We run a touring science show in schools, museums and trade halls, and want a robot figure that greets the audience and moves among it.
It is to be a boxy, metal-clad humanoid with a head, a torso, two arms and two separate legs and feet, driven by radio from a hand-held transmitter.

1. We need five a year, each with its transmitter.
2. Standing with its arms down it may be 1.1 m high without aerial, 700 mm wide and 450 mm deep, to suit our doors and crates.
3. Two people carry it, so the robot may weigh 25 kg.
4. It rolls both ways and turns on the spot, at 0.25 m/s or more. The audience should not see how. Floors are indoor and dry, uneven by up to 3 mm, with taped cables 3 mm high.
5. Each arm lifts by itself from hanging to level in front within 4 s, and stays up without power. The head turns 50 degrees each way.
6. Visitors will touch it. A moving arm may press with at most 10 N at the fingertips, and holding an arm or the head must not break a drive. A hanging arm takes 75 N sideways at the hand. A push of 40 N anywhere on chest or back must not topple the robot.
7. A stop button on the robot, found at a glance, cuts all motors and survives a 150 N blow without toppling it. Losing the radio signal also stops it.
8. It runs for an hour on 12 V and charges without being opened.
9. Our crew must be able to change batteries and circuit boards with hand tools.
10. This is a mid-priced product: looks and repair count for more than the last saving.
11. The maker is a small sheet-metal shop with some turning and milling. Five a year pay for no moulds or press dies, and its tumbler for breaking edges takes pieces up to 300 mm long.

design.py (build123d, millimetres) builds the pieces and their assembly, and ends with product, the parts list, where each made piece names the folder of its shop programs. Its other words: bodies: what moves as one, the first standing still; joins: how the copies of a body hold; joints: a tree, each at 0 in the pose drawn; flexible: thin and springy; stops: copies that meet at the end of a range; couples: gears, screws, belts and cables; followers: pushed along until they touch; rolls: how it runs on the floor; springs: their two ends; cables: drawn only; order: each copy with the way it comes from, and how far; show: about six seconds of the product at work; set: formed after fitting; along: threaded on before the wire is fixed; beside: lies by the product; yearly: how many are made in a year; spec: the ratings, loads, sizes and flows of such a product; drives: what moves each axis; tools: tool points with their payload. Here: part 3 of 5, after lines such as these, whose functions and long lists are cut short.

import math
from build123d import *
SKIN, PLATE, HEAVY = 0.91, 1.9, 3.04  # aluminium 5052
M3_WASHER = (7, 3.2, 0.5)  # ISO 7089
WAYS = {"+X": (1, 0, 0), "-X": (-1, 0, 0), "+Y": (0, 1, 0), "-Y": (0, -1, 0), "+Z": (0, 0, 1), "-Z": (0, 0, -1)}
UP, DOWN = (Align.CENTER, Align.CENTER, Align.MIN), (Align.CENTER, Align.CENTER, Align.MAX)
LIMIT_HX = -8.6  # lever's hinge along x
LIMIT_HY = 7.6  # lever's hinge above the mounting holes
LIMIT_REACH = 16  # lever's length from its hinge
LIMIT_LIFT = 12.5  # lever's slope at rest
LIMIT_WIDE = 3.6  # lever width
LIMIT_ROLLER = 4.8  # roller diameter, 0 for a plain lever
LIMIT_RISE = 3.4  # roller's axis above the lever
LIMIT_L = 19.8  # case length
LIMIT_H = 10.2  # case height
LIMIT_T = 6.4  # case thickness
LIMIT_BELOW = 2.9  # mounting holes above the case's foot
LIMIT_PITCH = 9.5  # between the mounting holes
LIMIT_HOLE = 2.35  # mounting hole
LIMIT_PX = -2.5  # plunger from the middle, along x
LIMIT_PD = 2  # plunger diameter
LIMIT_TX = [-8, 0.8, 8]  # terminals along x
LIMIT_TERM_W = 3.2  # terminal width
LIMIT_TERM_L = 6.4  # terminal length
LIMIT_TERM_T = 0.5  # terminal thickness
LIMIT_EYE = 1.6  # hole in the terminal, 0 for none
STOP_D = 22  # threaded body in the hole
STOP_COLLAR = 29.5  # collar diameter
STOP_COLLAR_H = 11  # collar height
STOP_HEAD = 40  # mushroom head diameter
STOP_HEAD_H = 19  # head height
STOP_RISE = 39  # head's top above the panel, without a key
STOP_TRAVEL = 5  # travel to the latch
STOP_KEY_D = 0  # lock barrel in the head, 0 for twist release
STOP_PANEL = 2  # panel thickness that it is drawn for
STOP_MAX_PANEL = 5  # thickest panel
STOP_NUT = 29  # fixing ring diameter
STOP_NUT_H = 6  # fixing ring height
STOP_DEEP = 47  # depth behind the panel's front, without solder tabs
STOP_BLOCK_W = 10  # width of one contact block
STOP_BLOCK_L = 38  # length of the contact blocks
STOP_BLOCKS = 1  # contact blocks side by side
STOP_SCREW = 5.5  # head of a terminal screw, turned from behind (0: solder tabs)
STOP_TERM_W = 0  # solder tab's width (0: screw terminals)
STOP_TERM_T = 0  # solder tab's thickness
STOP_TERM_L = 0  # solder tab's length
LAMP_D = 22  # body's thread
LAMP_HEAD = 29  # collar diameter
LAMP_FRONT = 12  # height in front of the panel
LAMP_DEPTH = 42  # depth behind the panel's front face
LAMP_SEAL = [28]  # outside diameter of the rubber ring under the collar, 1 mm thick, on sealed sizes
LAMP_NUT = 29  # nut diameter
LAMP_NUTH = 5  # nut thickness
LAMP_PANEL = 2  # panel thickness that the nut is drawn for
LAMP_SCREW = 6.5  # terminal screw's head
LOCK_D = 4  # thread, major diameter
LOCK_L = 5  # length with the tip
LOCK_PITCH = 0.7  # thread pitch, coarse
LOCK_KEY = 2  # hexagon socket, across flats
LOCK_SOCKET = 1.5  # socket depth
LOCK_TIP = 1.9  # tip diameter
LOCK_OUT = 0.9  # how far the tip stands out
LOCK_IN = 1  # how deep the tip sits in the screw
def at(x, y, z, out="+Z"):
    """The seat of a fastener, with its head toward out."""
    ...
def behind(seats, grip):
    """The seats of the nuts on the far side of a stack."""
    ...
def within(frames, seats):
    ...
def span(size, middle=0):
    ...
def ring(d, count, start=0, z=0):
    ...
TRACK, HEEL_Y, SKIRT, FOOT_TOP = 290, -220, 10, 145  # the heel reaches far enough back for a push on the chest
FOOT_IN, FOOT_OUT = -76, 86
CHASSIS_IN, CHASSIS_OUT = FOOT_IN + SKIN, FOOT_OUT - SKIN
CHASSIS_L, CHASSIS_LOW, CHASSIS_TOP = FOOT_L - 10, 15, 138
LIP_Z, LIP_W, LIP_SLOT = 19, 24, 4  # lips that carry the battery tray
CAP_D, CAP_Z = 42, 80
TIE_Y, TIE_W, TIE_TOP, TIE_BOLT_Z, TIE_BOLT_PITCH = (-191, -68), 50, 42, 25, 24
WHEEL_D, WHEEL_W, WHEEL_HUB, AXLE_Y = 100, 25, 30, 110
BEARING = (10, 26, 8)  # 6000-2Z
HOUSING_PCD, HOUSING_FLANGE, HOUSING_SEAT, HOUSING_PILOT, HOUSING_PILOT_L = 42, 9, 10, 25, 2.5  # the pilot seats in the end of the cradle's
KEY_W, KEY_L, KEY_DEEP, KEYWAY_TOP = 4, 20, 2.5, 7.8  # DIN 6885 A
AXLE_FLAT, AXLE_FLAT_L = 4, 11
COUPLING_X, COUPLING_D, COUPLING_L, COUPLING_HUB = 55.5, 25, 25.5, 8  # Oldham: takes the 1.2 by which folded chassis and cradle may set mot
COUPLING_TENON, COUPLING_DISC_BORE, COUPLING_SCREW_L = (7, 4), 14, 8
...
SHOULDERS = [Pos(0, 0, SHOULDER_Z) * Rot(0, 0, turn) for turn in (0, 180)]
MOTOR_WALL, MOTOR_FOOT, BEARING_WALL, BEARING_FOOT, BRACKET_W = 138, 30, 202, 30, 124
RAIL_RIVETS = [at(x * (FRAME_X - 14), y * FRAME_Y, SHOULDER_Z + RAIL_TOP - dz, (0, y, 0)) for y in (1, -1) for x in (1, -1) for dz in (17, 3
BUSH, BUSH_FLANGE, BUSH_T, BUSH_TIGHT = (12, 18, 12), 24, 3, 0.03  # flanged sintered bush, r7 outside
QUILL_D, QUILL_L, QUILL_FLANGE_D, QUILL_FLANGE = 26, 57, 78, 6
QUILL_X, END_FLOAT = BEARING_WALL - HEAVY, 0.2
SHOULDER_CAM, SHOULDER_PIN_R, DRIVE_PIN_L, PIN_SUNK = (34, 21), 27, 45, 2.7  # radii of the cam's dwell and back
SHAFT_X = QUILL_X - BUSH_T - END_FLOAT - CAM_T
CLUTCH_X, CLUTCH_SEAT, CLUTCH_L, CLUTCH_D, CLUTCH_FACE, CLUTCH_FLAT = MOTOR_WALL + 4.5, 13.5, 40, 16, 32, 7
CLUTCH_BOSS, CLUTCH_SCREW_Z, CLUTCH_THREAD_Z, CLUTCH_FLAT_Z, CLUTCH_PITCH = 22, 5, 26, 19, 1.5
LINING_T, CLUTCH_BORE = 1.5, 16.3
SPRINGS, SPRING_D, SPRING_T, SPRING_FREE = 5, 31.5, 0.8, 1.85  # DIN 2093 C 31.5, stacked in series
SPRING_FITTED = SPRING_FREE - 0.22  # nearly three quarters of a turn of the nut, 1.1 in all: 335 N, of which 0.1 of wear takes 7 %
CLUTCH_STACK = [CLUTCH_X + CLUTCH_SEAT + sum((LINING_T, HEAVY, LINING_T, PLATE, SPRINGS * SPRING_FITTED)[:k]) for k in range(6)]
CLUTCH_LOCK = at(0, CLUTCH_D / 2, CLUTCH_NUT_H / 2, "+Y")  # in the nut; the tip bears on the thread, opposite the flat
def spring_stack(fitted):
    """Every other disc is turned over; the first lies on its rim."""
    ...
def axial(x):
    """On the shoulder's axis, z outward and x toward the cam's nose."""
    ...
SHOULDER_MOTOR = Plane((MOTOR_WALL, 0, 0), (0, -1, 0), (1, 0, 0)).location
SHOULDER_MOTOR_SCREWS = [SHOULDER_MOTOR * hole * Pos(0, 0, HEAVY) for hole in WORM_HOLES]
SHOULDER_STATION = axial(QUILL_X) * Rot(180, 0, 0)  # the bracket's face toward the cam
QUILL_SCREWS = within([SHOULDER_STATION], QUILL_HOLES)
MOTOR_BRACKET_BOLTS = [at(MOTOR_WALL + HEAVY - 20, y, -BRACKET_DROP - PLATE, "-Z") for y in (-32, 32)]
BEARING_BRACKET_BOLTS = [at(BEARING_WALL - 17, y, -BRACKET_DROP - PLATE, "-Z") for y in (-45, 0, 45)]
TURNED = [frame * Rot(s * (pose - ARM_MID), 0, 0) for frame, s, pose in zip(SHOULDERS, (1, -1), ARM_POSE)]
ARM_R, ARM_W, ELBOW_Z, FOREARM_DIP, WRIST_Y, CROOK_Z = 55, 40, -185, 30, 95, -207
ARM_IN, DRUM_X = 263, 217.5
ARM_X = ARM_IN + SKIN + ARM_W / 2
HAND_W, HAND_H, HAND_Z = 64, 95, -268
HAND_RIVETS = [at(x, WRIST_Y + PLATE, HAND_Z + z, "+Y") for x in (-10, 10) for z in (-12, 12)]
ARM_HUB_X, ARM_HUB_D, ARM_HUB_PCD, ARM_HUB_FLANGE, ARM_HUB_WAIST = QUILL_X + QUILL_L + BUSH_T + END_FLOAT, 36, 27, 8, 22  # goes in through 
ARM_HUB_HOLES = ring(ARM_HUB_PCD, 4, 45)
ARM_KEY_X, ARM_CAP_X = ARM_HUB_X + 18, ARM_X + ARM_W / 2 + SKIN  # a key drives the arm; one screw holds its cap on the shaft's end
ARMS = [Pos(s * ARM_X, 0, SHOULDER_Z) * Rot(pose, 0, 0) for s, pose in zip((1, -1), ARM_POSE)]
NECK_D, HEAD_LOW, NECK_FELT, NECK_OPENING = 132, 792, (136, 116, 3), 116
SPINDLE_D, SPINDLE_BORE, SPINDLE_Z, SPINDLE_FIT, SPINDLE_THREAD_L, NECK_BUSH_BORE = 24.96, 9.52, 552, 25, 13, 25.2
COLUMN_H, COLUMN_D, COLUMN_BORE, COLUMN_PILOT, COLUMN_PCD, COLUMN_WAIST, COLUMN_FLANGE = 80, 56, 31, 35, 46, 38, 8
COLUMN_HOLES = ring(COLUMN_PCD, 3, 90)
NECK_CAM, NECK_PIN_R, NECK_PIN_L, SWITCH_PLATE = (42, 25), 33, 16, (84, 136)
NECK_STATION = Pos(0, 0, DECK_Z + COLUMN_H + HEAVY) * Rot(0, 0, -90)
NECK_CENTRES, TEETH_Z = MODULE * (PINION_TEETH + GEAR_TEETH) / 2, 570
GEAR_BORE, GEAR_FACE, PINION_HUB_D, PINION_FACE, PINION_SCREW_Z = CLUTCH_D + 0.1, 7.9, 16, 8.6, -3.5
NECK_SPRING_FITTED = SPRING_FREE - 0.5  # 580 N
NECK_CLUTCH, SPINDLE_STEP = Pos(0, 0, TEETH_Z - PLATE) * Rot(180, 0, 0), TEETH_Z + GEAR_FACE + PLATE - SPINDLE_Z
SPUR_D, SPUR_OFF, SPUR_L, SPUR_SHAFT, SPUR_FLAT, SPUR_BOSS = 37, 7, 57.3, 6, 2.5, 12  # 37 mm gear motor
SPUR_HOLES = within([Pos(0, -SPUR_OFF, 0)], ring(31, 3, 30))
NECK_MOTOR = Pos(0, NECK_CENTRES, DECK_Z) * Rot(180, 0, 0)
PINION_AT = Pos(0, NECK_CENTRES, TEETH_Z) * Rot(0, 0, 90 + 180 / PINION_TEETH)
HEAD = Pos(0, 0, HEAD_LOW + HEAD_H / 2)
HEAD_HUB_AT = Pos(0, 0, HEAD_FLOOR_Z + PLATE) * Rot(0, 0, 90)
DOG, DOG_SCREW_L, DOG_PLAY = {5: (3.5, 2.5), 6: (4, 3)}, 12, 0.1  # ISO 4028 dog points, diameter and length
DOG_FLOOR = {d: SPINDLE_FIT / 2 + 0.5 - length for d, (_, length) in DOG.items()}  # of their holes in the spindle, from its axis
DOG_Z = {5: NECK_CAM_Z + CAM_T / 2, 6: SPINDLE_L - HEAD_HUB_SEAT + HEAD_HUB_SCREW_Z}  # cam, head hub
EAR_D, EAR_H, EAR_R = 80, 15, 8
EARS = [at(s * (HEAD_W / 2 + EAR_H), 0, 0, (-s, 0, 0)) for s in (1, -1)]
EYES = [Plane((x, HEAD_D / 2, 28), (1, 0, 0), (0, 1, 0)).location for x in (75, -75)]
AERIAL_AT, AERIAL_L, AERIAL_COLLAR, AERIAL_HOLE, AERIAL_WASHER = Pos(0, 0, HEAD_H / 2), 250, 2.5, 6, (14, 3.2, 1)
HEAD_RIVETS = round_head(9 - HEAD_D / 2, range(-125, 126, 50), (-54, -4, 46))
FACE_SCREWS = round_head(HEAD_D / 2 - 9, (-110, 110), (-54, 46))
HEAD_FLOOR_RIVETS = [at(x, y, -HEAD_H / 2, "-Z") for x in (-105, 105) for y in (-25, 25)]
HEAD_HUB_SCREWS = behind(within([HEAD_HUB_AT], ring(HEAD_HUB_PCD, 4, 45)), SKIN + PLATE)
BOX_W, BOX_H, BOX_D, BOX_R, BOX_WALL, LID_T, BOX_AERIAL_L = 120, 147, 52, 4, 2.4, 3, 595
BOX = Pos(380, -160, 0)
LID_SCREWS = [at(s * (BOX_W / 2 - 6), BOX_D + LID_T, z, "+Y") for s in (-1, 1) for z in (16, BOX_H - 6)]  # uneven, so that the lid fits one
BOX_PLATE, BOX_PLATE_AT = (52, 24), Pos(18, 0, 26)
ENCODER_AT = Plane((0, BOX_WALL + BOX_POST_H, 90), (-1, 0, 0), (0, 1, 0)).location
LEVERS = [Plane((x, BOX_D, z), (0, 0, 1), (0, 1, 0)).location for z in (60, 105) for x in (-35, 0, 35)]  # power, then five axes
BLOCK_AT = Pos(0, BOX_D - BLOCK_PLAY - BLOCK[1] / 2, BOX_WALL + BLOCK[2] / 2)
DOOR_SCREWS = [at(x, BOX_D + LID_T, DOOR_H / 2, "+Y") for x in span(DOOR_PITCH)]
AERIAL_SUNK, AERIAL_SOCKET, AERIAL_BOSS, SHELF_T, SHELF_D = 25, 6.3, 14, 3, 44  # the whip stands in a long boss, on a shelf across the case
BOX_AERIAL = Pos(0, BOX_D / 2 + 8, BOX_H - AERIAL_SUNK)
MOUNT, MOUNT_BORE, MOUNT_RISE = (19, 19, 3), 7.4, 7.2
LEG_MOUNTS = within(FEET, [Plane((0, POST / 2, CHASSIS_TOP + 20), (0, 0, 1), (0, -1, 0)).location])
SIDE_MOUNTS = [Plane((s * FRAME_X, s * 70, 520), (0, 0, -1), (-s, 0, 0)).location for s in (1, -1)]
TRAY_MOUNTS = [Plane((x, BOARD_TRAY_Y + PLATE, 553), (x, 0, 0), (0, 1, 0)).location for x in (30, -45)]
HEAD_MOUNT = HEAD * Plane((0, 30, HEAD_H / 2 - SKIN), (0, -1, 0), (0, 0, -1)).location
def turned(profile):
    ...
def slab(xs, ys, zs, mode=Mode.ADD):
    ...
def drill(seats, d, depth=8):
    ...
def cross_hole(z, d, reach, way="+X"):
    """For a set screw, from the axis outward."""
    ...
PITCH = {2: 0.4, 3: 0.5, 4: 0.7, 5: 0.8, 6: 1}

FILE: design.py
def make_bearing_outer():
    with BuildPart() as outer:
        revolve(turned([(15.3, 0.4), (22.5, 0.4), (22.5, 0), (BEARING[1], 0, 0.3), (BEARING[1], BEARING[2], 0.3), (22.5, BEARING[2]), (22.5, BEARING[2] - 0.4), (15.3, BEARING[2] - 0.4)]), Axis.Z)
    return outer.part


def make_bronze_bush():
    with BuildPart() as bush:
        revolve(turned([(BUSH[0], BUSH_T - BUSH[2], 0.4), (BUSH[1] + BUSH_TIGHT, BUSH_T - BUSH[2], 0.4), (BUSH[1] + BUSH_TIGHT, 0), (BUSH_FLANGE, 0), (BUSH_FLANGE, BUSH_T), (BUSH[0], BUSH_T, 0.4)]), Axis.Z)
    return bush.part


def make_disc_spring(fitted):
    with BuildPart() as spring:
        revolve(turned([(SPRING_D, 0), (SPRING_D, SPRING_T), (CLUTCH_BORE, fitted), (CLUTCH_BORE, fitted - SPRING_T)]), Axis.Z)
    return spring.part


def make_tyre():
    with BuildPart() as tyre:
        Cylinder(WHEEL_D / 2, WHEEL_W)
        fillet(tyre.edges().filter_by(GeomType.CIRCLE), 5)
        Hole(WHEEL_D / 2 - 12)
    return tyre.part


def make_wheel_centre():
    side = [(12, WHEEL_HUB / 2, 0.4), (26, WHEEL_HUB / 2), (28, 3), (WHEEL_D - 32, 3), (WHEEL_D - 30, WHEEL_W / 2), (WHEEL_D - 24, WHEEL_W / 2)]
    with BuildPart() as centre:
        revolve(turned([(d, -z, *c) for d, z, *c in side] + side[::-1]), Axis.Z)
        slab((0, KEYWAY_TOP), span(KEY_W + 0.02), span(WHEEL_HUB), Mode.SUBTRACT)
        with PolarLocations(24, 5):
            Hole(6)
    return centre.part


def make_coupling_hub(bore, turn):
    with BuildPart() as hub:
        Cylinder(COUPLING_D / 2, COUPLING_HUB, align=UP)
        with BuildSketch(Plane.XY.offset(COUPLING_HUB)):
            Circle(COUPLING_D / 2)
            Rectangle(COUPLING_D, COUPLING_TENON[0], rotation=turn, mode=Mode.INTERSECT)
        extrude(amount=COUPLING_TENON[1])
        Hole(bore / 2)
        cross_hole(COUPLING_HUB / 2, 4, COUPLING_D)
    return hub.part


def make_coupling_disc():
    (wide, deep), (near, far) = COUPLING_TENON, (COUPLING_HUB, COUPLING_L - COUPLING_HUB)
    with BuildPart() as disc:
        with Locations((0, 0, near)):
            Cylinder(COUPLING_D / 2, far - near, align=UP)
        Hole(COUPLING_DISC_BORE / 2)
        slab(span(COUPLING_D), span(wide), (near, near + deep), Mode.SUBTRACT)
        slab(span(wide), span(COUPLING_D), (far - deep, far), Mode.SUBTRACT)
    return disc.part


def make_worm_gearbox():
    with BuildPart() as gearbox:
        with BuildSketch():
            with Locations((WORM_END - WORM_BOX[0] / 2, 0)):
                RectangleRounded(*WORM_BOX[:2], 3)
        extrude(amount=-WORM_BOX[2])
        Cylinder(6.5, 1, align=UP)
        Hole(WORM_SHAFT / 2 + 0.05)
        drill(WORM_HOLES, 4, 6)
    return gearbox.part


def worm_tags(can):
    return [(WORM_END - WORM_BOX[0] - can - 8, s * 10.4, -WORM_BOX[2] / 2) for s in (1, -1)]


def make_worm_motor(can):
    with BuildPart() as motor:
        with Locations(at(WORM_END - WORM_BOX[0], 0, -WORM_BOX[2] / 2, "-X")):
            Cylinder(WORM_CAN / 2, can, align=UP)
            fillet(motor.faces().sort_by(Axis.X)[0].edges(), 1.5)
            Cylinder(6.3, can + 2.4, align=UP)
    return motor.part


def make_worm_tags(can):
    with BuildPart() as terminals:
        with Locations(*[Pos(4, 0, 0) * Pos(tag) for tag in worm_tags(can)]):
            Box(8, 0.5, 2.8)
            Cylinder(0.6, 3, rotation=(90, 0, 0), mode=Mode.SUBTRACT)
    return terminals.part


def make_motor_shaft(d, flat, back, out):
    with BuildPart() as shaft:
        revolve(turned([(0, -back), (d, -back), (d, out, 0.4), (0, out)]), Axis.Z)
        slab((flat, d), span(d), (out - 12, out), Mode.SUBTRACT)
    return shaft.part


SPUR_TAGS = [(x, -SPUR_OFF, -SPUR_L - 6) for x in (11, -11)]


def make_neck_motor():
    with BuildPart() as motor:
        with Locations((0, -SPUR_OFF, 0)):
            Cylinder(SPUR_D / 2, 26.5, align=DOWN)
            Cylinder(34.5 / 2, SPUR_L, align=DOWN)
            Cylinder(5, SPUR_L + 2.5, align=DOWN)
        Cylinder(SPUR_BOSS / 2, 6, align=UP)
        drill([Pos()], SPUR_SHAFT + 0.06, 6)
        drill(SPUR_HOLES, 3, 3.8)
        with Locations(*SPUR_TAGS):
            Box(0.5, 3, 6, align=UP)
    return motor.part


def make_castor_stem():
    (d, length), (collar, thick), (pin, reach) = CASTOR_STEM, CASTOR_COLLAR, CASTOR_PIN
    with BuildPart() as stem:
        revolve(turned([(0, -reach), (pin, -reach), (pin, -thick), (collar, -thick), (collar, 0), (d, 0), (d, length, 1), (0, length)]), Axis.Z)
        with Locations((0, 0, 0.7 * length)):
            Cylinder(d / 2 + 0.04, 2)
    return stem.part


CASTOR_AXLE, CASTOR_GAP = Pos(CASTOR_TRAIL, 0, CASTOR_D / 2 - CASTOR_H), CASTOR_W - 2 * CASTOR_TREAD
CASTOR_HUBS = [CASTOR_AXLE * at(0, s * CASTOR_GAP / 2, 0, (0, s, 0)) for s in (1, -1)]


def make_castor_hood():
    with BuildPart() as hood:
        with BuildSketch(Plane.XZ):
            with Locations((CASTOR_TRAIL, CASTOR_D / 2 - CASTOR_H)):
                Circle(CASTOR_D / 2 + 3)
                Rectangle(3 * CASTOR_D, 3 * CASTOR_D, rotation=35, align=(Align.CENTER, Align.MAX), mode=Mode.SUBTRACT)
        extrude(amount=CASTOR_W / 2 - 0.5, both=True)
        fillet(hood.edges().filter_by(GeomType.CIRCLE), 1.5)
        with Locations((0, 0, -CASTOR_COLLAR[1] - 0.2)):  # the boss that turns on the pin
            Cylinder(CASTOR_GAP / 2 + 1.5, CASTOR_D / 2, align=DOWN)
        with Locations(*CASTOR_HUBS):
            Cylinder(0.3 * CASTOR_D, CASTOR_GAP / 2, align=DOWN)
            Cylinder(CASTOR_D / 2 + 1, CASTOR_TREAD, align=UP, mode=Mode.SUBTRACT)
            Cylinder(CASTOR_AXLE_D / 2, CASTOR_TREAD - 4, align=UP)
        drill([Pos()], CASTOR_PIN[0] + 0.2, CASTOR_PIN[1] + 0.2)
    return hood.part

def make_castor_wheel():
    with BuildPart() as wheel:
        with Locations((0, 0, CASTOR_TREAD)):
            Cylinder(CASTOR_D / 2, CASTOR_TREAD - 0.3, align=DOWN)
            fillet(wheel.edges().filter_by(GeomType.CIRCLE), 2.5)
            Cylinder(0.36 * CASTOR_D, 1.5, align=DOWN, mode=Mode.SUBTRACT)
            Cylinder(0.12 * CASTOR_D, 1.5, align=DOWN)
        drill([Pos()], CASTOR_AXLE_D + 0.2, CASTOR_TREAD - 3.9)
    return wheel.part


def make_guide_bush():
    """As pressed in, with its joint closed."""
    bore, d, length = GUIDE_BUSH
    with BuildPart() as bush:
        revolve(turned([(bore, -length, 0.3), (d + GUIDE_BUSH_TIGHT, -length, 0.5), (d + GUIDE_BUSH_TIGHT, 0, 0.5), (bore, 0, 0.3)]), Axis.Z)
    return bush.part


def make_battery():
    with BuildPart() as battery:
        Box(*BATTERY, align=UP)
        fillet(battery.edges().filter_by(Axis.X), 2)
        with Locations(*BATTERY_TABS):
            Box(6, 4.8, 0.8, align=(Align.MAX, Align.CENTER, Align.CENTER))
    return battery.part


def make_limit_case():
    top = LIMIT_H - LIMIT_BELOW
    with BuildPart() as case:
        with Locations((0, top - LIMIT_H / 2, LIMIT_T / 2)):
            Box(LIMIT_L, LIMIT_H, LIMIT_T)
        chamfer(case.edges().filter_by(Axis.Z), 0.4)
        with Locations((-LIMIT_PITCH / 2, 0, LIMIT_T / 2), (LIMIT_PITCH / 2, 0, LIMIT_T / 2)):
            Cylinder(LIMIT_HOLE / 2, LIMIT_T, mode=Mode.SUBTRACT)
        with Locations((LIMIT_PX, top - 1.4, LIMIT_T / 2)):
            Box(LIMIT_PD + 0.9, 2.8, LIMIT_PD + 0.1, mode=Mode.SUBTRACT)  # the plunger's guide
        with Locations((LIMIT_HX, LIMIT_HY, LIMIT_T / 2)):
            Cylinder(0.65, LIMIT_WIDE + 0.2, mode=Mode.SUBTRACT)  # groove for the lever's hinge
        with BuildSketch(Plane.XY.offset(LIMIT_T - 1.2)):
            with Locations((0, top - LIMIT_H / 2)):
                Rectangle(LIMIT_L, LIMIT_H)
                Rectangle(LIMIT_L - 0.4, LIMIT_H - 0.4, mode=Mode.SUBTRACT)
        extrude(amount=0.15, mode=Mode.SUBTRACT)  # joint of case and cover
    return case.part


def make_limit_lever():
    under = (LIMIT_PX - LIMIT_HX) * math.tan(math.radians(LIMIT_LIFT)) + LIMIT_HY  # the lever's height over the plunger
    foot = LIMIT_H - LIMIT_BELOW - 1
    with BuildPart() as lever:
        with Locations(Location((LIMIT_HX, LIMIT_HY, LIMIT_T / 2), (0, 0, LIMIT_LIFT))):
            Cylinder(0.6, LIMIT_WIDE)  # rolled end, the hinge
            with Locations((LIMIT_REACH / 2, 0, 0)):
                Box(LIMIT_REACH, 0.3, LIMIT_WIDE)
            if LIMIT_ROLLER:
                with Locations((LIMIT_REACH, LIMIT_RISE / 2 + 0.3, LIMIT_WIDE / 2 - 0.15), (LIMIT_REACH, LIMIT_RISE / 2 + 0.3, 0.15 - LIMIT_WIDE / 2)):
                    Box(2, LIMIT_RISE + 0.9, 0.3)  # ears
                with Locations((LIMIT_REACH, LIMIT_RISE, 0)):
                    Cylinder(LIMIT_ROLLER / 2, LIMIT_WIDE - 0.6)
                    Cylinder(0.6, LIMIT_WIDE + 0.4)
        with Locations(Location((LIMIT_PX, (under - 0.1 + foot) / 2, LIMIT_T / 2), (90, 0, 0))):
            Cylinder(LIMIT_PD / 2, under - 0.1 - foot)  # the plunger, which follows the lever
    return lever.part


def make_limit_terminals():
    with BuildPart() as tabs:
        with Locations(*[(x, -LIMIT_BELOW - LIMIT_TERM_L / 2, LIMIT_T / 2) for x in LIMIT_TX]):
            Box(LIMIT_TERM_T, LIMIT_TERM_L, LIMIT_TERM_W)
        if LIMIT_EYE:
            with Locations(*[Location((x, -LIMIT_BELOW - LIMIT_TERM_L + 2.2, LIMIT_T / 2), (0, 90, 0)) for x in LIMIT_TX]):
                Cylinder(LIMIT_EYE / 2, 2, mode=Mode.SUBTRACT)
    return tabs.part


def make_stop_body():
    with BuildPart() as body:
        Cylinder(STOP_COLLAR / 2, STOP_COLLAR_H, align=(Align.CENTER, Align.CENTER, Align.MIN))
        fillet(body.edges().group_by(Axis.Z)[-1], 1.2)
        Cylinder(STOP_D / 2, STOP_MAX_PANEL + STOP_NUT_H + 2, rotation=(180, 0, 0), align=(Align.CENTER, Align.CENTER, Align.MIN))
        with Locations((0, 0, STOP_COLLAR_H)):
            Cylinder(0.41 * STOP_D + 0.15, 2 * STOP_TRAVEL + 2, mode=Mode.SUBTRACT)  # the head's stem slides here
    return body.part


def make_stop_head():
    with BuildPart() as head:
        with Locations((0, 0, STOP_RISE - STOP_HEAD_H / 2)):
            Cylinder(STOP_HEAD / 2, STOP_HEAD_H)
        fillet(head.edges().group_by(Axis.Z)[-1], 0.5 * STOP_HEAD_H)
        fillet(head.edges().group_by(Axis.Z)[0], 1.5)
        with Locations((0, 0, STOP_COLLAR_H - 0.8)):
            Cylinder(0.41 * STOP_D, STOP_RISE - STOP_COLLAR_H - 2, align=(Align.CENTER, Align.CENTER, Align.MIN))
        if STOP_KEY_D:
            with Locations((0, 0, STOP_RISE - 1)):
                Cylinder(STOP_KEY_D / 2, 5, align=(Align.CENTER, Align.CENTER, Align.MIN))
            with Locations((0, 0, STOP_RISE + 4)):
                Box(2, 0.55 * STOP_KEY_D, 6, mode=Mode.SUBTRACT)  # keyway
        else:
            with BuildSketch(Plane.XY.offset(STOP_RISE)):  # arrows that show the way to turn
                for a in (0, 120, 240):
                    SlotArc(CenterArc((0, 0), 0.19 * STOP_HEAD, a, 60), 0.035 * STOP_HEAD)
                    with Locations(Location((0.19 * STOP_HEAD * math.cos(math.radians(a)), 0.19 * STOP_HEAD * math.sin(math.radians(a)), 0), (0, 0, a + 30))):
                        RegularPolygon(0.07 * STOP_HEAD, 3)
            extrude(amount=-0.7, mode=Mode.SUBTRACT)
    return head.part


def make_stop_nut():
    with BuildPart() as nut:
        with Locations((0, 0, -STOP_PANEL - STOP_NUT_H / 2)):
            Cylinder(STOP_NUT / 2, STOP_NUT_H)
            with PolarLocations(STOP_NUT / 2, 12):
                Cylinder(0.05 * STOP_NUT, STOP_NUT_H, mode=Mode.SUBTRACT)
            Cylinder(STOP_D / 2, STOP_NUT_H, mode=Mode.SUBTRACT)
    return nut.part


def make_stop_contacts():
    top = -STOP_MAX_PANEL - STOP_NUT_H - 2
    with BuildPart() as contacts:
        with Locations((0, 0, top - 3)):
            Box(STOP_COLLAR, STOP_COLLAR, 6)  # coupling on the body's end
        fillet(contacts.edges().filter_by(Axis.Z), 2)
        with Locations((0, 0, (top - 6 - STOP_DEEP) / 2)):
            with GridLocations(STOP_BLOCK_W, 0, STOP_BLOCKS, 1):
                Box(STOP_BLOCK_W - 0.3, STOP_BLOCK_L, STOP_DEEP + top - 6)
        if STOP_SCREW:
            with GridLocations(STOP_BLOCK_W, STOP_BLOCK_L, STOP_BLOCKS, 2):
                with Locations((0, 0, 8 - STOP_DEEP)):
                    Box(4.5, 12, 4.5, mode=Mode.SUBTRACT)  # the wire goes in at the block's end
            with GridLocations(STOP_BLOCK_W, STOP_BLOCK_L - 10, STOP_BLOCKS, 2):
                with Locations((0, 0, -STOP_DEEP)):
                    Cylinder(STOP_SCREW / 2 + 0.5, 6, mode=Mode.SUBTRACT)
                with Locations((0, 0, 2.2 - STOP_DEEP)):
                    Cylinder(STOP_SCREW / 2, 2.4)  # terminal screw, sunk
                with Locations((0, 0, 1 - STOP_DEEP)):
                    Box(STOP_SCREW, 1, 1.6, mode=Mode.SUBTRACT)
        else:
            with Locations((0, 0, -STOP_DEEP - STOP_TERM_L / 2)):
                with GridLocations(STOP_BLOCK_W, STOP_BLOCK_L - 1.6 * STOP_TERM_W, STOP_BLOCKS, 2):
                    Box(STOP_TERM_W, STOP_TERM_T, STOP_TERM_L)
    return contacts.part


def make_lamp_body():
    with BuildPart() as body:
        Cylinder(LAMP_HEAD / 2, 0.25 * LAMP_FRONT, align=(Align.CENTER, Align.CENTER, Align.MIN))
        Cylinder(LAMP_D / 2, LAMP_DEPTH, align=(Align.CENTER, Align.CENTER, Align.MAX))
        for ring in LAMP_SEAL:  # the rubber ring, drawn with the body
            with BuildSketch():
                Circle(LAMP_HEAD / 2 + 1)
                Circle(ring / 2, mode=Mode.SUBTRACT)
            extrude(amount=1, mode=Mode.SUBTRACT)
        with Locations((-LAMP_D / 2 - 1, 0, -LAMP_DEPTH), (LAMP_D / 2 + 1, 0, -LAMP_DEPTH)):  # a bay for each terminal, with a wall between
            Box(LAMP_D, 0.62 * LAMP_D, 9, align=(Align.CENTER, Align.CENTER, Align.MIN), mode=Mode.SUBTRACT)
    return body.part


def make_lamp_lens():
    with BuildPart() as lens:
        with Locations((0, 0, 0.25 * LAMP_FRONT)):
            Cylinder(LAMP_HEAD / 2 - 1, 0.75 * LAMP_FRONT, align=(Align.CENTER, Align.CENTER, Align.MIN))
        fillet(lens.edges().group_by(Axis.Z)[-1], 0.3 * LAMP_FRONT)
    return lens.part


def make_lamp_nut():
    with BuildPart() as nut:
        with Locations((0, 0, -LAMP_PANEL)):
            Cylinder(LAMP_NUT / 2, LAMP_NUTH, align=(Align.CENTER, Align.CENTER, Align.MAX))
            Cylinder(LAMP_D / 2 + 0.05, LAMP_NUTH, align=(Align.CENTER, Align.CENTER, Align.MAX), mode=Mode.SUBTRACT)
        with Locations((0, 0, -LAMP_PANEL - LAMP_NUTH / 2)):
            with PolarLocations(LAMP_NUT / 2 + 0.5, 12):  # finger grips
                Cylinder(1.5, LAMP_NUTH, mode=Mode.SUBTRACT)
    return nut.part


def make_lamp_terminals():
    with BuildPart() as screws:
        with Locations((-LAMP_D / 4 - 0.5, 0, 9 - LAMP_DEPTH), (LAMP_D / 4 + 0.5, 0, 9 - LAMP_DEPTH)):
            Box(LAMP_SCREW, 0.55 * LAMP_D, 1, align=(Align.CENTER, Align.CENTER, Align.MAX))  # clamping plate
            Cylinder(LAMP_SCREW / 2, 4, align=(Align.CENTER, Align.CENTER, Align.MAX))
        with Locations((-LAMP_D / 4 - 0.5, 0, 5 - LAMP_DEPTH), (LAMP_D / 4 + 0.5, 0, 5 - LAMP_DEPTH)):
            Box(LAMP_SCREW, 0.8, 2.4, mode=Mode.SUBTRACT)
    return screws.part


def make_lock_screw():
    up = (Align.CENTER, Align.CENTER, Align.MIN)
    with BuildPart() as screw:
        with Locations((0, 0, LOCK_OUT)):
            Cylinder(LOCK_D / 2, LOCK_L - LOCK_OUT, align=up)
        chamfer(screw.edges().filter_by(GeomType.CIRCLE), 0.6 * LOCK_PITCH)
        with Locations((0, 0, LOCK_OUT)):
            Cylinder(LOCK_TIP / 2, LOCK_IN, align=up, mode=Mode.SUBTRACT)
        with BuildSketch(Plane.XY.offset(LOCK_L)):
            RegularPolygon(LOCK_KEY / 2, 6, major_radius=False)
        extrude(amount=-LOCK_SOCKET, mode=Mode.SUBTRACT)
    return screw.part


def make_lock_tip():
    with BuildPart() as tip:
        Cylinder(LOCK_TIP / 2, LOCK_OUT + LOCK_IN, align=(Align.CENTER, Align.CENTER, Align.MIN))
        chamfer(tip.edges().sort_by(Axis.Z)[0], 0.08 * LOCK_TIP)
    return tip.part


def make_toggle(case, bush, bush_l, tags):
    """The case seats behind the panel."""
    with BuildPart() as toggle:
        Box(*case, align=DOWN)
        Cylinder(bush / 2, bush_l, align=UP)
        with Locations(*tags):
            Box(0.8, bush / 2, -tags[0][2] - case[2], align=UP)
    return toggle.part


def make_toggle_lever(z, length, tip, tilt):
    seat = Pos(0, 0, z) * Rot(0, tilt, 0)
    with BuildPart() as lever:
        revolve(seat * turned([(0, -1), (0.7 * tip, -1), (tip, length, tip / 4), (0, length)]), seat.z_axis)
        split(bisect_by=Plane.XY.offset(z))
    return lever.part


MAIN_TAGS, LEVER_TAGS = [(x, 0, -28) for x in (-9.5, 9.5)], [(x, 0, -14) for x in (-4.7, 4.7, 0)]  # a miniature toggle's two throws, then its common
SWITCH_TAGS = [(x, -LIMIT_BELOW - LIMIT_TERM_L, LIMIT_T / 2) for x in LIMIT_TX[::2]]  # common, closed
STOP_TAGS, LAMP_TAGS = [(0, y, 8 - STOP_DEEP) for y in span(STOP_BLOCK_L - 12)], [(x, 0, 5 - LAMP_DEPTH) for x in (-6, 6)]
SOCKET_TAGS, PLUG_PINS = [(x, 0, -24) for x in (-5, 5)], ring(8, 4, 45)


def make_charge_socket():
    with BuildPart() as socket:
        revolve(turned([(0, -18), (22, -18, 0.8), (22, 0), (SOCKET_D, 0), (SOCKET_D, 3, 1), (0, 3)]), Axis.Z)
        with Locations(*SOCKET_TAGS):
            Box(0.8, 3, 6, align=UP)
        with BuildSketch(Plane.XY.offset(3)):
            Circle(9)
            Circle(8, mode=Mode.SUBTRACT)
            with PolarLocations(4.5, 5):
                Circle(0.9)
        extrude(amount=-8, mode=Mode.SUBTRACT)
    return socket.part


def make_hip_socket():
    """The leg's leads are soldered under it."""
    with BuildPart() as socket:
        revolve(turned([(0, -8.5), (20, -8.5), (20, -2.5), (24, -2.5), (24, 0), (20, 0), (20, 13, 0.4), (17, 13), (17, 1), (0, 1)]), Axis.Z)
        with Locations(*[Pos(0, 0, -8.5) * pin for pin in PLUG_PINS]):
            Cylinder(1.25, 5, align=DOWN)
        slab(span(2.2), (8, 9.1), (1, 13), Mode.SUBTRACT)  # for the plug's key
    return socket.part


def make_hip_plug():
    with BuildPart() as plug:
        revolve(turned([(0, 1), (16.7, 1, 0.4), (16.7, 13), (20, 13), (20, 5), (23.5, 5, 0.5), (23.5, 17, 0.5), (21, 17), (21, HIP_PLUG_L - 6), (14, HIP_PLUG_L), (0, HIP_PLUG_L)]), Axis.Z)
        slab(span(1.8), (8, 8.9), (1, 13))
    return plug.part


def make_aerial(length, d, sections):
    """Telescopic, pulled out, on an M3 stud."""
    with BuildPart() as aerial:
        Cylinder(1.5, 8, align=DOWN)
        for k in range(sections):
            Cylinder(d / 2 - 0.4 * k, length * (k + 1) / sections, align=UP)
        with Locations((0, 0, length)):
            Cylinder(d / 2, 4, align=DOWN)
    return aerial.part


def make_capacitor(gap):
    """A ceramic disc whose leads lie along the inner faces of a motor's two tags."""
    with BuildPart() as capacitor:
        with Locations((0, 0, -1.75)):
            Cylinder(2.75, 2.5)
            Box(gap, 0.6, 0.6)
        for s in (1, -1):
            slab(span(0.6, s * (gap - 0.6) / 2), span(0.6), (-5.5, -1.45))
    return capacitor.part


def across_tags(terminals, out):
    a, b = map(Vector, terminals)
    return Plane((a + b) / 2, a - b, WAYS[out]).location


def make_tie_mount():
    with BuildPart() as mount:
        Box(*MOUNT, align=UP)
        chamfer(mount.edges().group_by(Axis.Z)[-1], 1.5)
        with BuildSketch(Plane.YZ):
            with Locations((0, MOUNT_RISE)):
                Circle(MOUNT_BORE / 2 + 1)
                with Locations((MOUNT_BORE / 2 + 2, 0)):
                    Rectangle(3.6, 4.4)
                Circle(MOUNT_BORE / 2, mode=Mode.SUBTRACT)
        extrude(amount=1.25, both=True)
    return mount.part


def make_block(size, align=Align.CENTER):
    with BuildPart() as block:
        Box(*size, align=align)
        fillet(block.edges().filter_by(Axis.Z), 1.5)
    return block.part


# ================================================================ where each copy stands: right side first
OUTWARD = [foot * Rot(0, 0, turn) for foot, turn in zip(FEET, (0, 180))]
CASTORS = within(FEET, [Pos(0, CASTOR_Y, CASTOR_H) * Rot(0, 0, -90)])
SWITCH_PADS = within(within(SHOULDERS, [SHOULDER_STATION]), switch_seats(SHOULDER_CAM[0])) + within([NECK_STATION], switch_seats(NECK_CAM[0]))
SWITCHES = [pad * Pos(0, 0, HEAVY) for pad in SWITCH_PADS]
CLUTCH_NUTS = within(within(TURNED, [axial(CLUTCH_STACK[5])]) + [NECK_CLUTCH * Pos(0, 0, SPRINGS * NECK_SPRING_FITTED)], [Rot(0, 0, 90)])
DOG_SEATS = {d: at(0, DOG_FLOOR[d], SPINDLE_Z + DOG_Z[d], "+Y") for d in DOG}


def on_axle(x, place=Pos()):
    return paired([WHEEL_AXIS * Pos(0, 0, x) * place])


def on_shoulder(x, place=Pos()):
    return within(TURNED, [axial(x) * place])


def on_arm(seats, turn=True):
    """Seats in the right arm, then their mirror images in the left one."""
    other = [Pos(-p.position.X, p.position.Y, p.position.Z) * Rot(0, 180 * turn, 0) * Location((0, 0, 0), p.orientation) for p in seats]
    return within(ARMS[:1], seats) + within(ARMS[1:], other)


PLACES = {
    # feet
    "Right chassis": FEET[:1],
    "Left chassis": FEET[1:],
    "Right foot cover": FEET[:1],
    "Left foot cover": FEET[1:],
    "Right hood": FEET[:1],
    "Left hood": FEET[1:],
    "Heel cap": paired([at((FOOT_IN + FOOT_OUT) / 2, HEEL_Y, CAP_Z, "-Y")]),
    "Hood screw": paired(HOOD_SCREWS),
    "Cover screw": paired(COVER_SCREWS),
    "Chassis nut": paired(behind(HOOD_SCREWS, 2 * SKIN + HEAVY) + behind(COVER_SCREWS, SKIN + HEAVY) + behind(TRAY_SCREWS, PLATE + HEAVY)),
    "Foot tie": [Pos(0, y, 0) for y in TIE_Y],
    "Tie bolt": paired(TIE_BOLTS),
    "Tie nut": behind(paired(TIE_BOLTS), HEAVY + PLATE),
    "Link grommet": paired([LINK_WAY]),
    "Motor grommet": paired([MOTOR_WAY]),
    "Leg grommet": paired([LEG_WAY]),
    "Wheel gearbox": paired([WHEEL_MOTOR]),
    "Wheel motor": paired([WHEEL_MOTOR]),
    "Wheel motor tags": paired([WHEEL_MOTOR]),
    "Wheel motor shaft": paired([WHEEL_MOTOR * Rot(0, 0, 90)]),
    "Wheel capacitor": paired([WHEEL_MOTOR * across_tags(worm_tags(WHEEL_CAN_L), "-X")]),
    "Wheel motor screw": paired(WHEEL_MOTOR_SCREWS),
    "Coupling axle hub": on_axle(COUPLING_X),
    "Coupling disc": on_axle(COUPLING_X),
    "Coupling motor hub": on_axle(COUPLING_X + COUPLING_L, Rot(180, 0, 0)),
    "Axle set screw": on_axle(COUPLING_X + COUPLING_HUB / 2, at(AXLE_FLAT + COUPLING_SCREW_L, 0, 0, "+X")),
    "Motor set screw": on_axle(COUPLING_X + COUPLING_L - COUPLING_HUB / 2, at(WORM_FLAT + COUPLING_SCREW_L, 0, 0, "+X")),
    "Axle": on_axle(0),
    "Wheel key": on_axle(0),
    "Wheel circlip": paired([WHEEL_AXIS * Pos(0, 0, z) * Rot(0, 0, 180) for z in (WHEEL_HUB / 2 + 0.05, -WHEEL_HUB / 2 - 1.05)]),
    "Wheel centre": on_axle(0),
    "Tyre": on_axle(0),
    "Bearing inner ring": paired(within(HOUSING_SEATS, [Pos(0, 0, HOUSING_SEAT)])),
    "Bearing outer ring": paired(within(HOUSING_SEATS, [Pos(0, 0, HOUSING_SEAT)])),
    "Bearing housing": paired(HOUSING_SEATS),
    "Housing screw": paired(HOUSING_SCREWS),
    "Wheel cradle": FEET,
    "Cradle screw": paired(CRADLE_SCREWS),
    "Cradle nut": behind(paired(CRADLE_SCREWS), 2 * HEAVY),
    "Castor guide": within(FEET, [GUIDE_AT]),
    "Guide screw": within(FEET, GUIDE_SCREWS),
    "Guide bush": within(FEET, [GUIDE_AT * at(0, 0, -GUIDE_RECESS), GUIDE_AT * at(0, 0, -GUIDE_L, "-Z")]),
    "Castor plunger": CASTORS,
    "Castor spring": within(CASTORS, [Pos(0, 0, COIL_SEAT)]),
    "Castor stem": CASTORS,
    "Castor hood": CASTORS,
    "Castor wheel": within(CASTORS, CASTOR_HUBS),
    "Skid": paired([Plane((CHASSIS_OUT - HEAVY, y, SKID_GAP), (0, 0, 1), (-1, 0, 0)).location for y in SKID_Y]),
    "Skid screw": paired(SKID_SCREWS),
    "Battery tray": OUTWARD,
    "Tray screw": paired(TRAY_SCREWS),
    "Battery pad": within(OUTWARD, [Pos(BATTERY_X, 0, LIP_Z)]),
    "Battery": within(OUTWARD, [Pos(BATTERY_X, 0, BATTERY_Z)]),
    "Battery strap": OUTWARD,
    "Strap screw": paired(STRAP_SCREWS),
    "Strap nut": behind(paired(STRAP_SCREWS), SKIN + PLATE),
    "Battery fuse": within(OUTWARD, [FUSE_AT]),
    # legs
    "Leg post": paired([Pos(0, 0, CHASSIS_TOP) * place for place in ring(2 * POST_X, 2)]),
    "Foot cleat": within(FEET, ring(0, 2, z=CHASSIS_TOP)),
    "Hip cleat": within(FEET, [place * Rot(0, 180, 0) for place in ring(0, 2, z=HIP_Z)]),
    "Foot bolt": within(FEET, LEG_BOLTS),
    "Foot nut": behind(within(FEET, LEG_BOLTS), 2 * HEAVY),
    "Hip bolt": within(FEET, HIP_BOLTS),
    "Hip nut": behind(within(FEET, HIP_BOLTS), PLATE + HEAVY),
    "Post bolt": within(FEET, POST_BOLTS),
    "Post nut": behind(within(FEET, POST_BOLTS), POST + 2 * HEAVY),
    "Leg shell": within(FEET, ring(0, 2)),
    "Leg screw": within(FEET, LEG_SCREWS),
    # torso
    "Hip plate": [Pos()],
    "Shoulder deck": [Pos()],
    "Board tray": [Pos()],
    "Upright": ring(0, 2),
    "Other upright": ring(0, 2),
    "Frame rivet": HIP_RIVETS + DECK_RIVETS,
    "Rail rivet": RAIL_RIVETS,
    "Tray rivet": TRAY_FOOT_RIVETS + TRAY_HEAD_RIVETS,
    "Deck grommet": DECK_WAYS,
    "Back skin": [Pos()],
    "Upper back skin": [Pos()],
    "Seam strip": [Pos(0, SKIN - TORSO_D / 2, BACK_SEAM_Z)],
    "Front skin": [Pos()],
    "Right side skin": [Pos()],
    "Left side skin": [Rot(0, 0, 180)],
    "Roof": [Pos()],
    "Skin rivet": SKIN_RIVETS,
    "Roof rivet": ROOF_RIVETS,
    "Raised panel": [Pos()],
    "Disc": [at(PANEL_X, -TORSO_D / 2 - PANEL_DEEP, DISC_Z, "-Y")],
    "Panel screw": PANEL_TOP_SCREWS + PANEL_LOW_SCREWS,
    "Panel top nut": behind(PANEL_TOP_SCREWS, 2 * SKIN),
    "Panel low nut": behind(PANEL_LOW_SCREWS, SKIN + PLATE),
    "Panel standoff": [PANEL_STAY * Pos(0, 0, -SKIN - STANDOFF_L)],
    "Standoff screw": [PANEL_STAY],
    "Hatch": [HATCH_AT],
    "Shoulder hatch": SHOULDER_HATCHES,
    "Hatch screw": HATCH_SCREWS,
    "Hatch nut": behind(HATCH_SCREWS, 2 * SKIN),
    "Main switch": [MAIN_SWITCH],
    "Main switch lever": [MAIN_SWITCH],
    "Main switch nut": [MAIN_SWITCH * Pos(0, 0, SKIN)],
    "Stop plate": [Pos()],
    "Stop plate rivet": STOP_PLATE_RIVETS,
    "Stop plate nut": behind(STOP_BOX_SCREWS, PLATE + SKIN + HEAVY),
    "Stop grommet": [STOP_WAY],
    "Stop box": [Pos()],
    "Stop box screw": STOP_BOX_SCREWS,
    "Stop button": [STOP_BUTTON],
    "Stop button head": [STOP_BUTTON],
    "Stop button nut": [STOP_BUTTON * Pos(0, 0, STOP_PANEL - PLATE)],
    "Stop button contacts": [STOP_BUTTON],
    "Socket plate": [SOCKET_PLATE_AT],
    "Charge socket": [SOCKET],
    "Charge socket nut": behind([SOCKET], 2 * SKIN),
    "Hip socket": HIP_PLUGS,
    "Hip socket nut": within(HIP_PLUGS, [Pos(0, 0, PLATE)]),
    "Hip plug": HIP_PLUGS,
    "Controller board": [CONTROLLER_AT],
    "Wheel driver board": [WHEEL_DRIVER_AT],
    "Joint driver board": [JOINT_DRIVER_AT],
    "Board standoff": [seat * Pos(0, 0, -STANDOFF_L) for seat in BOARD_SEATS],
    "Board screw": [seat * Pos(0, 0, BOARD_T) for seat in BOARD_SEATS],
    "Receiver": [RECEIVER_AT],
    # shoulders
    "Motor bracket": SHOULDERS,
    "Bearing bracket": SHOULDERS,
    "Bracket bolt": within(SHOULDERS, MOTOR_BRACKET_BOLTS + BEARING_BRACKET_BOLTS),
    "Motor bracket nut": behind(within(SHOULDERS, MOTOR_BRACKET_BOLTS), PLATE + HEAVY),
    "Bearing bracket nut": behind(within(SHOULDERS, BEARING_BRACKET_BOLTS), PLATE + HEAVY),
    "Shoulder gearbox": within(SHOULDERS, [SHOULDER_MOTOR]),
    "Shoulder motor": within(SHOULDERS, [SHOULDER_MOTOR]),
    "Shoulder motor tags": within(SHOULDERS, [SHOULDER_MOTOR]),
    "Shoulder motor shaft": on_shoulder(MOTOR_WALL),
    "Shoulder capacitor": within(SHOULDERS, [SHOULDER_MOTOR * across_tags(worm_tags(SHOULDER_CAN_L), "-X")]),
    "Shoulder motor screw": within(SHOULDERS, SHOULDER_MOTOR_SCREWS),
    "Clutch hub": on_shoulder(CLUTCH_X),
    "Clutch set screw": on_shoulder(CLUTCH_X + CLUTCH_SCREW_Z, at(WORM_FLAT + 8, 0, 0, "+X")),
    "Clutch lining": within(TURNED, [axial(CLUTCH_STACK[k]) for k in (0, 2)]),
    "Clutch plate": on_shoulder(CLUTCH_STACK[1]),
    "Clutch washer": on_shoulder(CLUTCH_STACK[3]) + [Pos(0, 0, z) for z in (TEETH_Z + GEAR_FACE, TEETH_Z - PLATE)],
    "Disc spring": within(on_shoulder(CLUTCH_STACK[4]), spring_stack(SPRING_FITTED)),
    "Clutch nut": CLUTCH_NUTS,
    "Clutch lock screw": within(CLUTCH_NUTS, [CLUTCH_LOCK]),
    "Clutch lock tip": within(CLUTCH_NUTS, [CLUTCH_LOCK]),
    "Shoulder housing": within(SHOULDERS, [axial(QUILL_X)]),
    "Shoulder housing screw": within(SHOULDERS, QUILL_SCREWS),
    "Bronze bush": within(SHOULDERS, [SHOULDER_STATION, axial(QUILL_X + QUILL_L)]),
    "Shoulder shaft": on_shoulder(SHAFT_X),
    "Shoulder cam": on_shoulder(SHAFT_X),
    "Shoulder cam pin": on_shoulder(SHAFT_X + CAM_T / 2, at(0, 0, 0, "+Y")),
    "Drive pin": on_shoulder(QUILL_X + PIN_SUNK - DRIVE_PIN_L, Pos(SHOULDER_PIN_R, 0, 0)),
    "Switch pad": SWITCH_PADS,
    "Switch pad screw": within(SWITCHES, PAD_HOLES),
    "Limit switch": SWITCHES,
    "Limit switch lever": SWITCHES,

    "Limit switch tags": SWITCHES,
    "Switch screw": within(SWITCHES, [hole * Pos(0, 0, LIMIT_T) for hole in SWITCH_HOLES]),
    "Shoulder felt": within(SHOULDERS, [axial(FRAME_X + SKIN)]),
    # arms
    "Arm plate": on_arm([Pos((ARM_W + SKIN) / 2, 0, 0)], turn=False),
    "Arm cover": on_arm([Pos(-(ARM_W + SKIN) / 2, 0, 0)], turn=False),
    "Arm rim": ARMS,
    "Wrist": ARMS,
    "Shoulder drum": on_arm([axial(DRUM_X - ARM_X) * Rot(0, 0, -120)]),
    "Hand": within(ARMS[:1], [Pos(0, WRIST_Y, HAND_Z)]) + within(ARMS[1:], [Pos(0, WRIST_Y, HAND_Z) * Rot(0, 180, 0)]),
    "Hand rivet": within(ARMS, HAND_RIVETS),
    "Arm hub": on_shoulder(ARM_HUB_X),
    "Arm cap": on_shoulder(ARM_CAP_X),
    "Arm hub screw": within(on_shoulder(ARM_CAP_X + PLATE), ARM_HUB_HOLES),
    "Arm key": on_shoulder(ARM_KEY_X),
    "Arm screw": on_shoulder(ARM_CAP_X + PLATE),
    # neck
    "Neck sleeve": [Pos(0, 0, ROOF_Z) * Rot(0, 0, 90)],
    "Neck felt": [Pos(0, 0, HEAD_LOW - NECK_FELT[2])],
    "Neck housing": [Pos(0, 0, DECK_Z)],
    "Neck housing screw": behind(within([Pos(0, 0, DECK_Z)], COLUMN_HOLES), PLATE) + within([Pos(0, 0, DECK_Z + COLUMN_H + HEAVY)], COLUMN_HOLES),
    "Neck bush": [at(0, 0, DECK_Z - PLATE, "-Z"), NECK_STATION],
    "Switch plate": [NECK_STATION],
    "Thrust washer": [NECK_STATION * Pos(0, 0, BUSH_T)],
    "Neck cam": [NECK_STATION * Pos(0, 0, BUSH_T + SKIN)],
    "Neck cam screw": [DOG_SEATS[5]],
    "Neck stop pin": [NECK_STATION * Pos(NECK_PIN_R, 0, -PIN_SUNK)],
    "Spindle": [Pos(0, 0, SPINDLE_Z)],
    "Neck gear": [Pos(0, 0, TEETH_Z)],
    "Neck disc spring": within([NECK_CLUTCH], spring_stack(NECK_SPRING_FITTED)),
    "Neck pinion": [PINION_AT],
    "Pinion set screw": [PINION_AT * at(SPUR_FLAT + 5, 0, PINION_SCREW_Z, "+X")],
    "Neck motor": [NECK_MOTOR],
    "Neck motor shaft": [Pos(0, 0, DECK_Z - TEETH_Z) * PINION_AT * Rot(180, 0, 0)],
    "Neck capacitor": [NECK_MOTOR * across_tags(SPUR_TAGS, "-Z")],
    "Neck motor washer": within([NECK_MOTOR * Pos(0, 0, PLATE)], SPUR_HOLES),
    "Neck motor screw": within([NECK_MOTOR * Pos(0, 0, PLATE + M3_WASHER[2])], SPUR_HOLES),  # its washer keeps it under 3 deep in the gearbox
    # head
    "Upper head rim": [HEAD],
    "Lower head rim": [HEAD],
    "Head back": [HEAD],
    "Face panel": [HEAD],
    "Head floor": [HEAD],
    "Head rivet": within([HEAD], HEAD_RIVETS),
    "Floor rivet": within([HEAD], HEAD_FLOOR_RIVETS),
    "Face screw": within([HEAD], FACE_SCREWS),
    "Face nut": behind(within([HEAD], FACE_SCREWS), 2 * SKIN),
    "Head hub": [HEAD * HEAD_HUB_AT],
    "Head hub screw": within([HEAD], HEAD_HUB_SCREWS),
    "Head set screw": [DOG_SEATS[6]],
    "Ear": within([HEAD], EARS),
    "Ear pillar": within([HEAD], EARS),
    "Ear screw": behind(within([HEAD], EARS), SKIN) + within(within([HEAD], EARS), [Pos(0, 0, EAR_H + SKIN)]),
    "Eye lamp": within([HEAD], EYES),
    "Eye lens": within([HEAD], EYES),
    "Eye terminals": within([HEAD], EYES),
    "Eye nut": within(within([HEAD], EYES), [Pos(0, 0, LAMP_PANEL - SKIN)]),
    "Aerial bush": [HEAD * AERIAL_AT],
    "Aerial washer": behind([HEAD * AERIAL_AT], SKIN),
    "Aerial": [HEAD * AERIAL_AT * Pos(0, 0, AERIAL_COLLAR)],
    "Aerial nut": behind([HEAD * AERIAL_AT], SKIN + AERIAL_WASHER[2]) + behind([BOX * BOX_AERIAL], SHELF_T + M3_WASHER[2]),
    # strain relief
    "Tie mount": LEG_MOUNTS + SIDE_MOUNTS + TRAY_MOUNTS + [HEAD_MOUNT],
    # transmitter
    "Transmitter case": [BOX],
    "Transmitter lid": [BOX],
    "Battery door": [BOX],
    "Door insert": within([BOX * Pos(0, -LID_T, 0)], DOOR_SCREWS),
    "Door screw": within([BOX], DOOR_SCREWS),
    "Transmitter plate": [BOX * BOX_PLATE_AT],
    "Lid screw": within([BOX], LID_SCREWS),
    "Encoder board": [BOX * ENCODER_AT],
    "Encoder screw": within([BOX * ENCODER_AT * Pos(0, 0, BOARD_T)], fixings(ENCODER)),
    "Block battery": [BOX * BLOCK_AT],
    "Power toggle": within([BOX], LEVERS[:1]),
    "Power lever": within([BOX], LEVERS[:1]),
    "Axis toggle": within([BOX], LEVERS[1:]),
    "Axis lever": within([BOX], LEVERS[1:]),
    "Toggle nut": within([BOX * Pos(0, LID_T, 0)], LEVERS),
    "Transmitter aerial": [BOX * BOX_AERIAL],
    "Stud washer": behind([BOX * BOX_AERIAL], SHELF_T),
}


def placed(name, piece):
    return [place * piece for place in PLACES[name]]


def copies(*names, share=0, of=1):
    """The names of the copies of these pieces, or of one of several equal shares of them."""
    return [f"{name}-{k + 1}" for name in names for k in range(len(PLACES[name]) * share // of, len(PLACES[name]) * (share + 1) // of)]


def side(k, *names):
    return copies(*names, share=k, of=2)


def third(k, *names):
    """Of the right shoulder, the left one, or the neck."""
    return copies(*names, share=k, of=3)


def xyz(point):
    return [round(v, 4) for v in point]


def point(place, *local):
    return (place * Pos(*local)).position


def joined(name, hosts, how):
    """Each host takes an equal share of the copies."""
    return [[copy, host, how] for k, host in enumerate(hosts) for copy in copies(name, share=k, of=len(hosts))]


def female(d, start, end, pitch=None):
    return {"male": False, "d": d, "pitch": pitch or PITCH[d], "from": xyz(start), "to": xyz(end)}


def male(d, pitch, start, end):
    return {"male": True, "d": d, "pitch": pitch, "from": [0, 0, start], "to": [0, 0, end]}


# ================================================================ order of assembly
MOUNTS, WASHERS = copies("Tie mount"), copies("Clutch washer")


def put(names, way=None, travel=60):
    return [{"put": names, **({"from": xyz(WAYS.get(way, way) if isinstance(way, str) else way), "travel": travel} if way else {})}]


def fit(names, travel=16, sense=1):
    """Each copy goes in along its own z; one step for each direction."""
    ways = {}
    for copy in names:
        name, _, k = copy.rpartition("-")
        ways.setdefault(tuple(xyz(PLACES[name][int(k) - 1].z_axis.direction * sense)), []).append(copy)
    return [step for way, batch in ways.items() for step in put(batch, way, travel)]


def fit_units(parts, *how):
    """The parts of each bought unit go in together, one unit a step."""
    return [step for unit in zip(*parts) for step in fit(unit, *how)]


def group(name, *steps):
    return [{"group": name, "steps": [step for part in steps for step in part]}]


def foot_steps(k):
    s, mine = 1 - 2 * k, lambda *names: side(k, *names)
    hand, out, inward = ("Right", "Left")[k], (s, 0, 0), (-s, 0, 0)
    clips, housings, inner, outer = mine("Wheel circlip"), mine("Bearing housing"), mine("Bearing inner ring"), mine("Bearing outer ring")
    return [
        *group(f"{hand} wheel", put(mine("Axle")), put(mine("Wheel key"), "-Z", 10), put(mine("Wheel centre", "Tyre"), inward, 70),
               put(clips[:1], out, 60), put(clips[1:], inward, 40), put([inner[0], outer[0]], out, 40), put([inner[1], outer[1]], inward, 20),
               put(housings[:1], out, 40), put(housings[1:], inward, 20), put(mine("Wheel cradle"), "+Z"), fit(mine("Housing screw"))),
        {"put": [f"@{hand} wheel"], "path": [[-s * 12, 0, 0], [0, 0, -150]]}, *fit(mine("Cradle screw", "Axle set screw")),
        *group(f"{hand} castor", put(mine("Castor guide")), fit(mine("Guide bush"), 35), put(mine("Castor plunger"), "+Z", 90),
               put(mine("Castor stem", "Castor hood", "Castor wheel"), "-Z", 30), put(mine("Castor spring"), "+Z", 40)),
        *put([f"@{hand} castor"], "-Z", 150), *fit(mine("Guide screw")),
        *group(f"{hand} battery", put(mine("Battery tray")), fit(mine("Strap nut")), put(mine("Battery pad"), "+Z"), put(mine("Battery"), "+Z"), put(mine("Battery strap"), "+Z"), fit(mine("Strap screw", "Battery fuse"))),
        *put([f"@{hand} battery"], "-Z", 80), *fit(mine("Tray screw")),
        *put([f"{hand} foot cover-1"], "+Z", 150), *put([f"{hand} hood-1"], out), *fit(mine("Hood screw", "Cover screw", "Heel cap")),
        *put(mine("Skid"), "-Z", 50), *fit(mine("Skid screw"), 20),
        *group(f"{hand} leg", put(mine("Foot cleat")[:1]), fit(MOUNTS[k:k + 1]), put(mine("Leg post"), "-Y"), put(mine("Foot cleat")[1:], "-Y"), fit(mine("Post bolt")[:2], 45), fit(mine("Post nut")[:2])),
        *put([f"@{hand} leg"], "+Z"), *fit(mine("Foot bolt")),
        *[step for j, way in enumerate(("+Y", "-Y")) for step in group(f"{hand} hip cleat {j + 1}", put([mine("Hip cleat")[j]]), fit(mine("Hip nut")[2 * j:2 * j + 2])) + put([f"@{hand} hip cleat {j + 1}"], way)],
        *fit(mine("Post bolt")[2:], 45), *fit(mine("Post nut")[2:]),
    ]


def switch_steps(k):
    parts = [third(k, name) for name in ("Limit switch", "Limit switch lever", "Limit switch tags")]
    return fit(third(k, "Switch pad")) + fit(third(k, "Switch pad screw")) + fit_units(parts) + fit(third(k, "Switch screw"))


def clutch_steps(k, way, plates, springs):
    """The plates, each disc spring, the nut and its lock."""
    return [step for copy in plates + springs + third(k, "Clutch nut") for step in put([copy], way, 35)] + fit(third(k, "Clutch lock screw", "Clutch lock tip"))


def shoulder_steps(k):
    s, mine = 1 - 2 * k, lambda *names: side(k, *names)
    hand, out, inward = ("Right", "Left")[k], (s, 0, 0), (-s, 0, 0)
    linings = mine("Clutch lining")
    return [
        *group(f"{hand} cam shaft", put(mine("Shoulder cam")), put(mine("Drive pin"), inward, 40), put(mine("Shoulder shaft"), out, 20), fit(mine("Shoulder cam pin"), 40)),
        *group(f"{hand} shoulder bearing", put(mine("Shoulder housing")), fit(mine("Bronze bush")), put(mine("Bearing bracket"), inward, 20), fit(mine("Shoulder housing screw", "Bearing bracket nut")),
               switch_steps(k), put([f"@{hand} cam shaft"], inward, 120)),
        *put([f"@{hand} shoulder bearing"], "+Z"),
        *group(f"{hand} clutch", put(mine("Clutch hub")), clutch_steps(k, out, [linings[0], *mine("Clutch plate"), linings[1], WASHERS[k]], mine("Disc spring"))),
        *group(f"{hand} shoulder drive", put(mine("Motor bracket")), fit(mine("Motor bracket nut")), put(mine("Shoulder gearbox", "Shoulder motor", "Shoulder motor tags", "Shoulder motor shaft"), inward, 30),
               fit(mine("Shoulder motor screw", "Shoulder capacitor")), put([f"@{hand} clutch"], out, 20), fit(mine("Clutch set screw"))),
        {"put": [f"@{hand} shoulder drive"], "path": [[-s * 25, 0, 0], [0, 0, 100]]}, *fit(mine("Bracket bolt")),
    ]


def arm_steps(k):
    s, mine = 1 - 2 * k, lambda *names: side(k, *names)
    hand, out, inward = ("Right", "Left")[k], (s, 0, 0), (-s, 0, 0)
    return [
        *group(f"{hand} arm shell", put(mine("Arm plate")), put(mine("Arm rim"), inward), put(mine("Wrist"), inward), put(mine("Arm cover"), inward), put(mine("Shoulder drum"), inward)),
        *group(f"{hand} arm", put([f"@{hand} arm shell"]), put(mine("Hand"), "+Y"), fit(mine("Hand rivet")), put(mine("Arm hub"), inward, 100), fit(mine("Arm cap")), fit(mine("Arm hub screw"))),
        *put(mine("Arm key"), PLACES["Arm key"][k].x_axis.direction, 10), *put([f"@{hand} arm"], out, 100), *fit(mine("Arm screw")),
    ]


ORDER = [
    # feet and legs
    *put(copies("Right chassis", "Left chassis")), *fit(copies("Foot nut", "Cradle nut", "Chassis nut", "Motor grommet", "Leg grommet")),
    *fit(copies("Wheel gearbox", "Wheel motor", "Wheel motor tags", "Wheel motor shaft"), 30, -1), *fit(copies("Wheel motor screw", "Wheel capacitor")),
    *[step for k, way in enumerate(("-X", "+X")) for step in put(side(k, "Coupling axle hub", "Coupling disc", "Coupling motor hub"), way, 20)], *fit(copies("Motor set screw")),
    *[step for k in (0, 1) for step in group(f"tie {k + 1}", put([f"Foot tie-{k + 1}"]), fit(copies("Tie nut", share=k, of=4) + copies("Tie nut", share=k + 2, of=4))) + put([f"@tie {k + 1}"], "-Z")],
    *fit(copies("Tie bolt", "Link grommet")), *foot_steps(0), *foot_steps(1),
    # frame
    *group("hip", put(copies("Hip plate")), fit(copies("Panel low nut")), put(copies("Hip socket"), "-Z", 20), fit(copies("Hip socket nut"))),
    *put(["@hip"], "+Z"), *fit(copies("Hip bolt")), *put(copies("Leg shell")[::2], "-Y", 120), *put(copies("Leg shell")[1::2], "+Y", 120), *fit(copies("Leg screw")),
    *put(["Upright-1", "Other upright-1"], "+Y"), *put(["Upright-2", "Other upright-2"], "-Y"), *fit(side(0, "Frame rivet")),
    *group("board tray", put(copies("Board tray")), fit(copies("Board standoff"), 16, -1), fit(MOUNTS[4:6])), *put(["@board tray"], "+Z"), *fit(side(0, "Tray rivet")),
    # the three upper drives, on their deck
    *group("neck housing", put(copies("Neck housing")), fit(copies("Neck bush"), 25), put(copies("Switch plate"), "+Z"), fit(side(1, "Neck housing screw")), switch_steps(2)),
    *group("spindle", put(copies("Neck cam")), put(copies("Neck stop pin"), "-Z", 20), put(copies("Spindle"), "+Z", 140), fit(copies("Neck cam screw"))),
    *group("stop plate", put(copies("Stop plate")), fit(copies("Stop plate nut", "Stop grommet"))),
    *group("deck", put(copies("Shoulder deck")), fit(copies("Deck grommet")), put(["@stop plate"], "+Z"), fit(copies("Stop plate rivet")), shoulder_steps(0), shoulder_steps(1),
           put(copies("Neck motor", "Neck motor shaft"), "+Z"), fit(copies("Neck motor washer", "Neck capacitor")), fit(copies("Neck motor screw")),
           put(copies("Neck pinion"), "-Z", 30), fit(copies("Pinion set screw")),
           put(["@neck housing"], "+Z", 100), fit(side(0, "Neck housing screw")), put(copies("Thrust washer"), "+Z"), put(["@spindle"], "+Z", 140),
           clutch_steps(2, "-Z", [WASHERS[2], "Neck gear-1", WASHERS[3]], copies("Neck disc spring"))),
    *put(["@deck"], "+Z", 160), *fit(side(1, "Frame rivet", "Tray rivet")), *fit(copies("Rail rivet")),
    # boards and skins
    *fit(copies("Controller board", "Wheel driver board", "Joint driver board", "Receiver"), 200), *fit(copies("Board screw", "Hip plug")),
    *group("roof", put(copies("Roof")), put(copies("Neck sleeve"), "+Z")),
    *group("right side", put(copies("Right side skin")), put(copies("Main switch", "Main switch lever"), "-X"), fit(copies("Main switch nut"), 40), fit(MOUNTS[2:3])),
    *group("left side", put(copies("Left side skin")), fit(MOUNTS[3:4])),
    *put(["@right side"], "+X", 100), *put(["@left side"], "-X", 100), *put(["@roof"], "+Z", 150), *fit(copies("Roof rivet")),
    *group("upper back", put(copies("Upper back skin")), fit(copies("Panel top nut"))),
    *group("back", put(copies("Back skin")), fit(copies("Panel standoff"), 16, -1), put(copies("Seam strip"), "+Y"), put(["@upper back"], "-Y"),
           fit(copies("Socket plate")), fit(copies("Charge socket"), 40), fit(copies("Charge socket nut"), 40)),
    *group("front", put(copies("Front skin")), fit(copies("Hatch nut"))),
    *group("stop box", put(copies("Stop box")), fit(copies("Stop button", "Stop button head"), 60),
           [{"put": copies(name), "path": [[0, 0, -drop], [0, -STOP_BOX_D, 0]]} for name, drop in (("Stop button nut", 14), ("Stop button contacts", 6))]),
    *put(["@back"], "-Y"), *put(["@front"], "+Y"), *fit(copies("Skin rivet")), *put(["@stop box"], "+Y"), *fit(copies("Stop box screw")),
    *fit(copies("Shoulder felt"), 100), *arm_steps(0), *arm_steps(1),
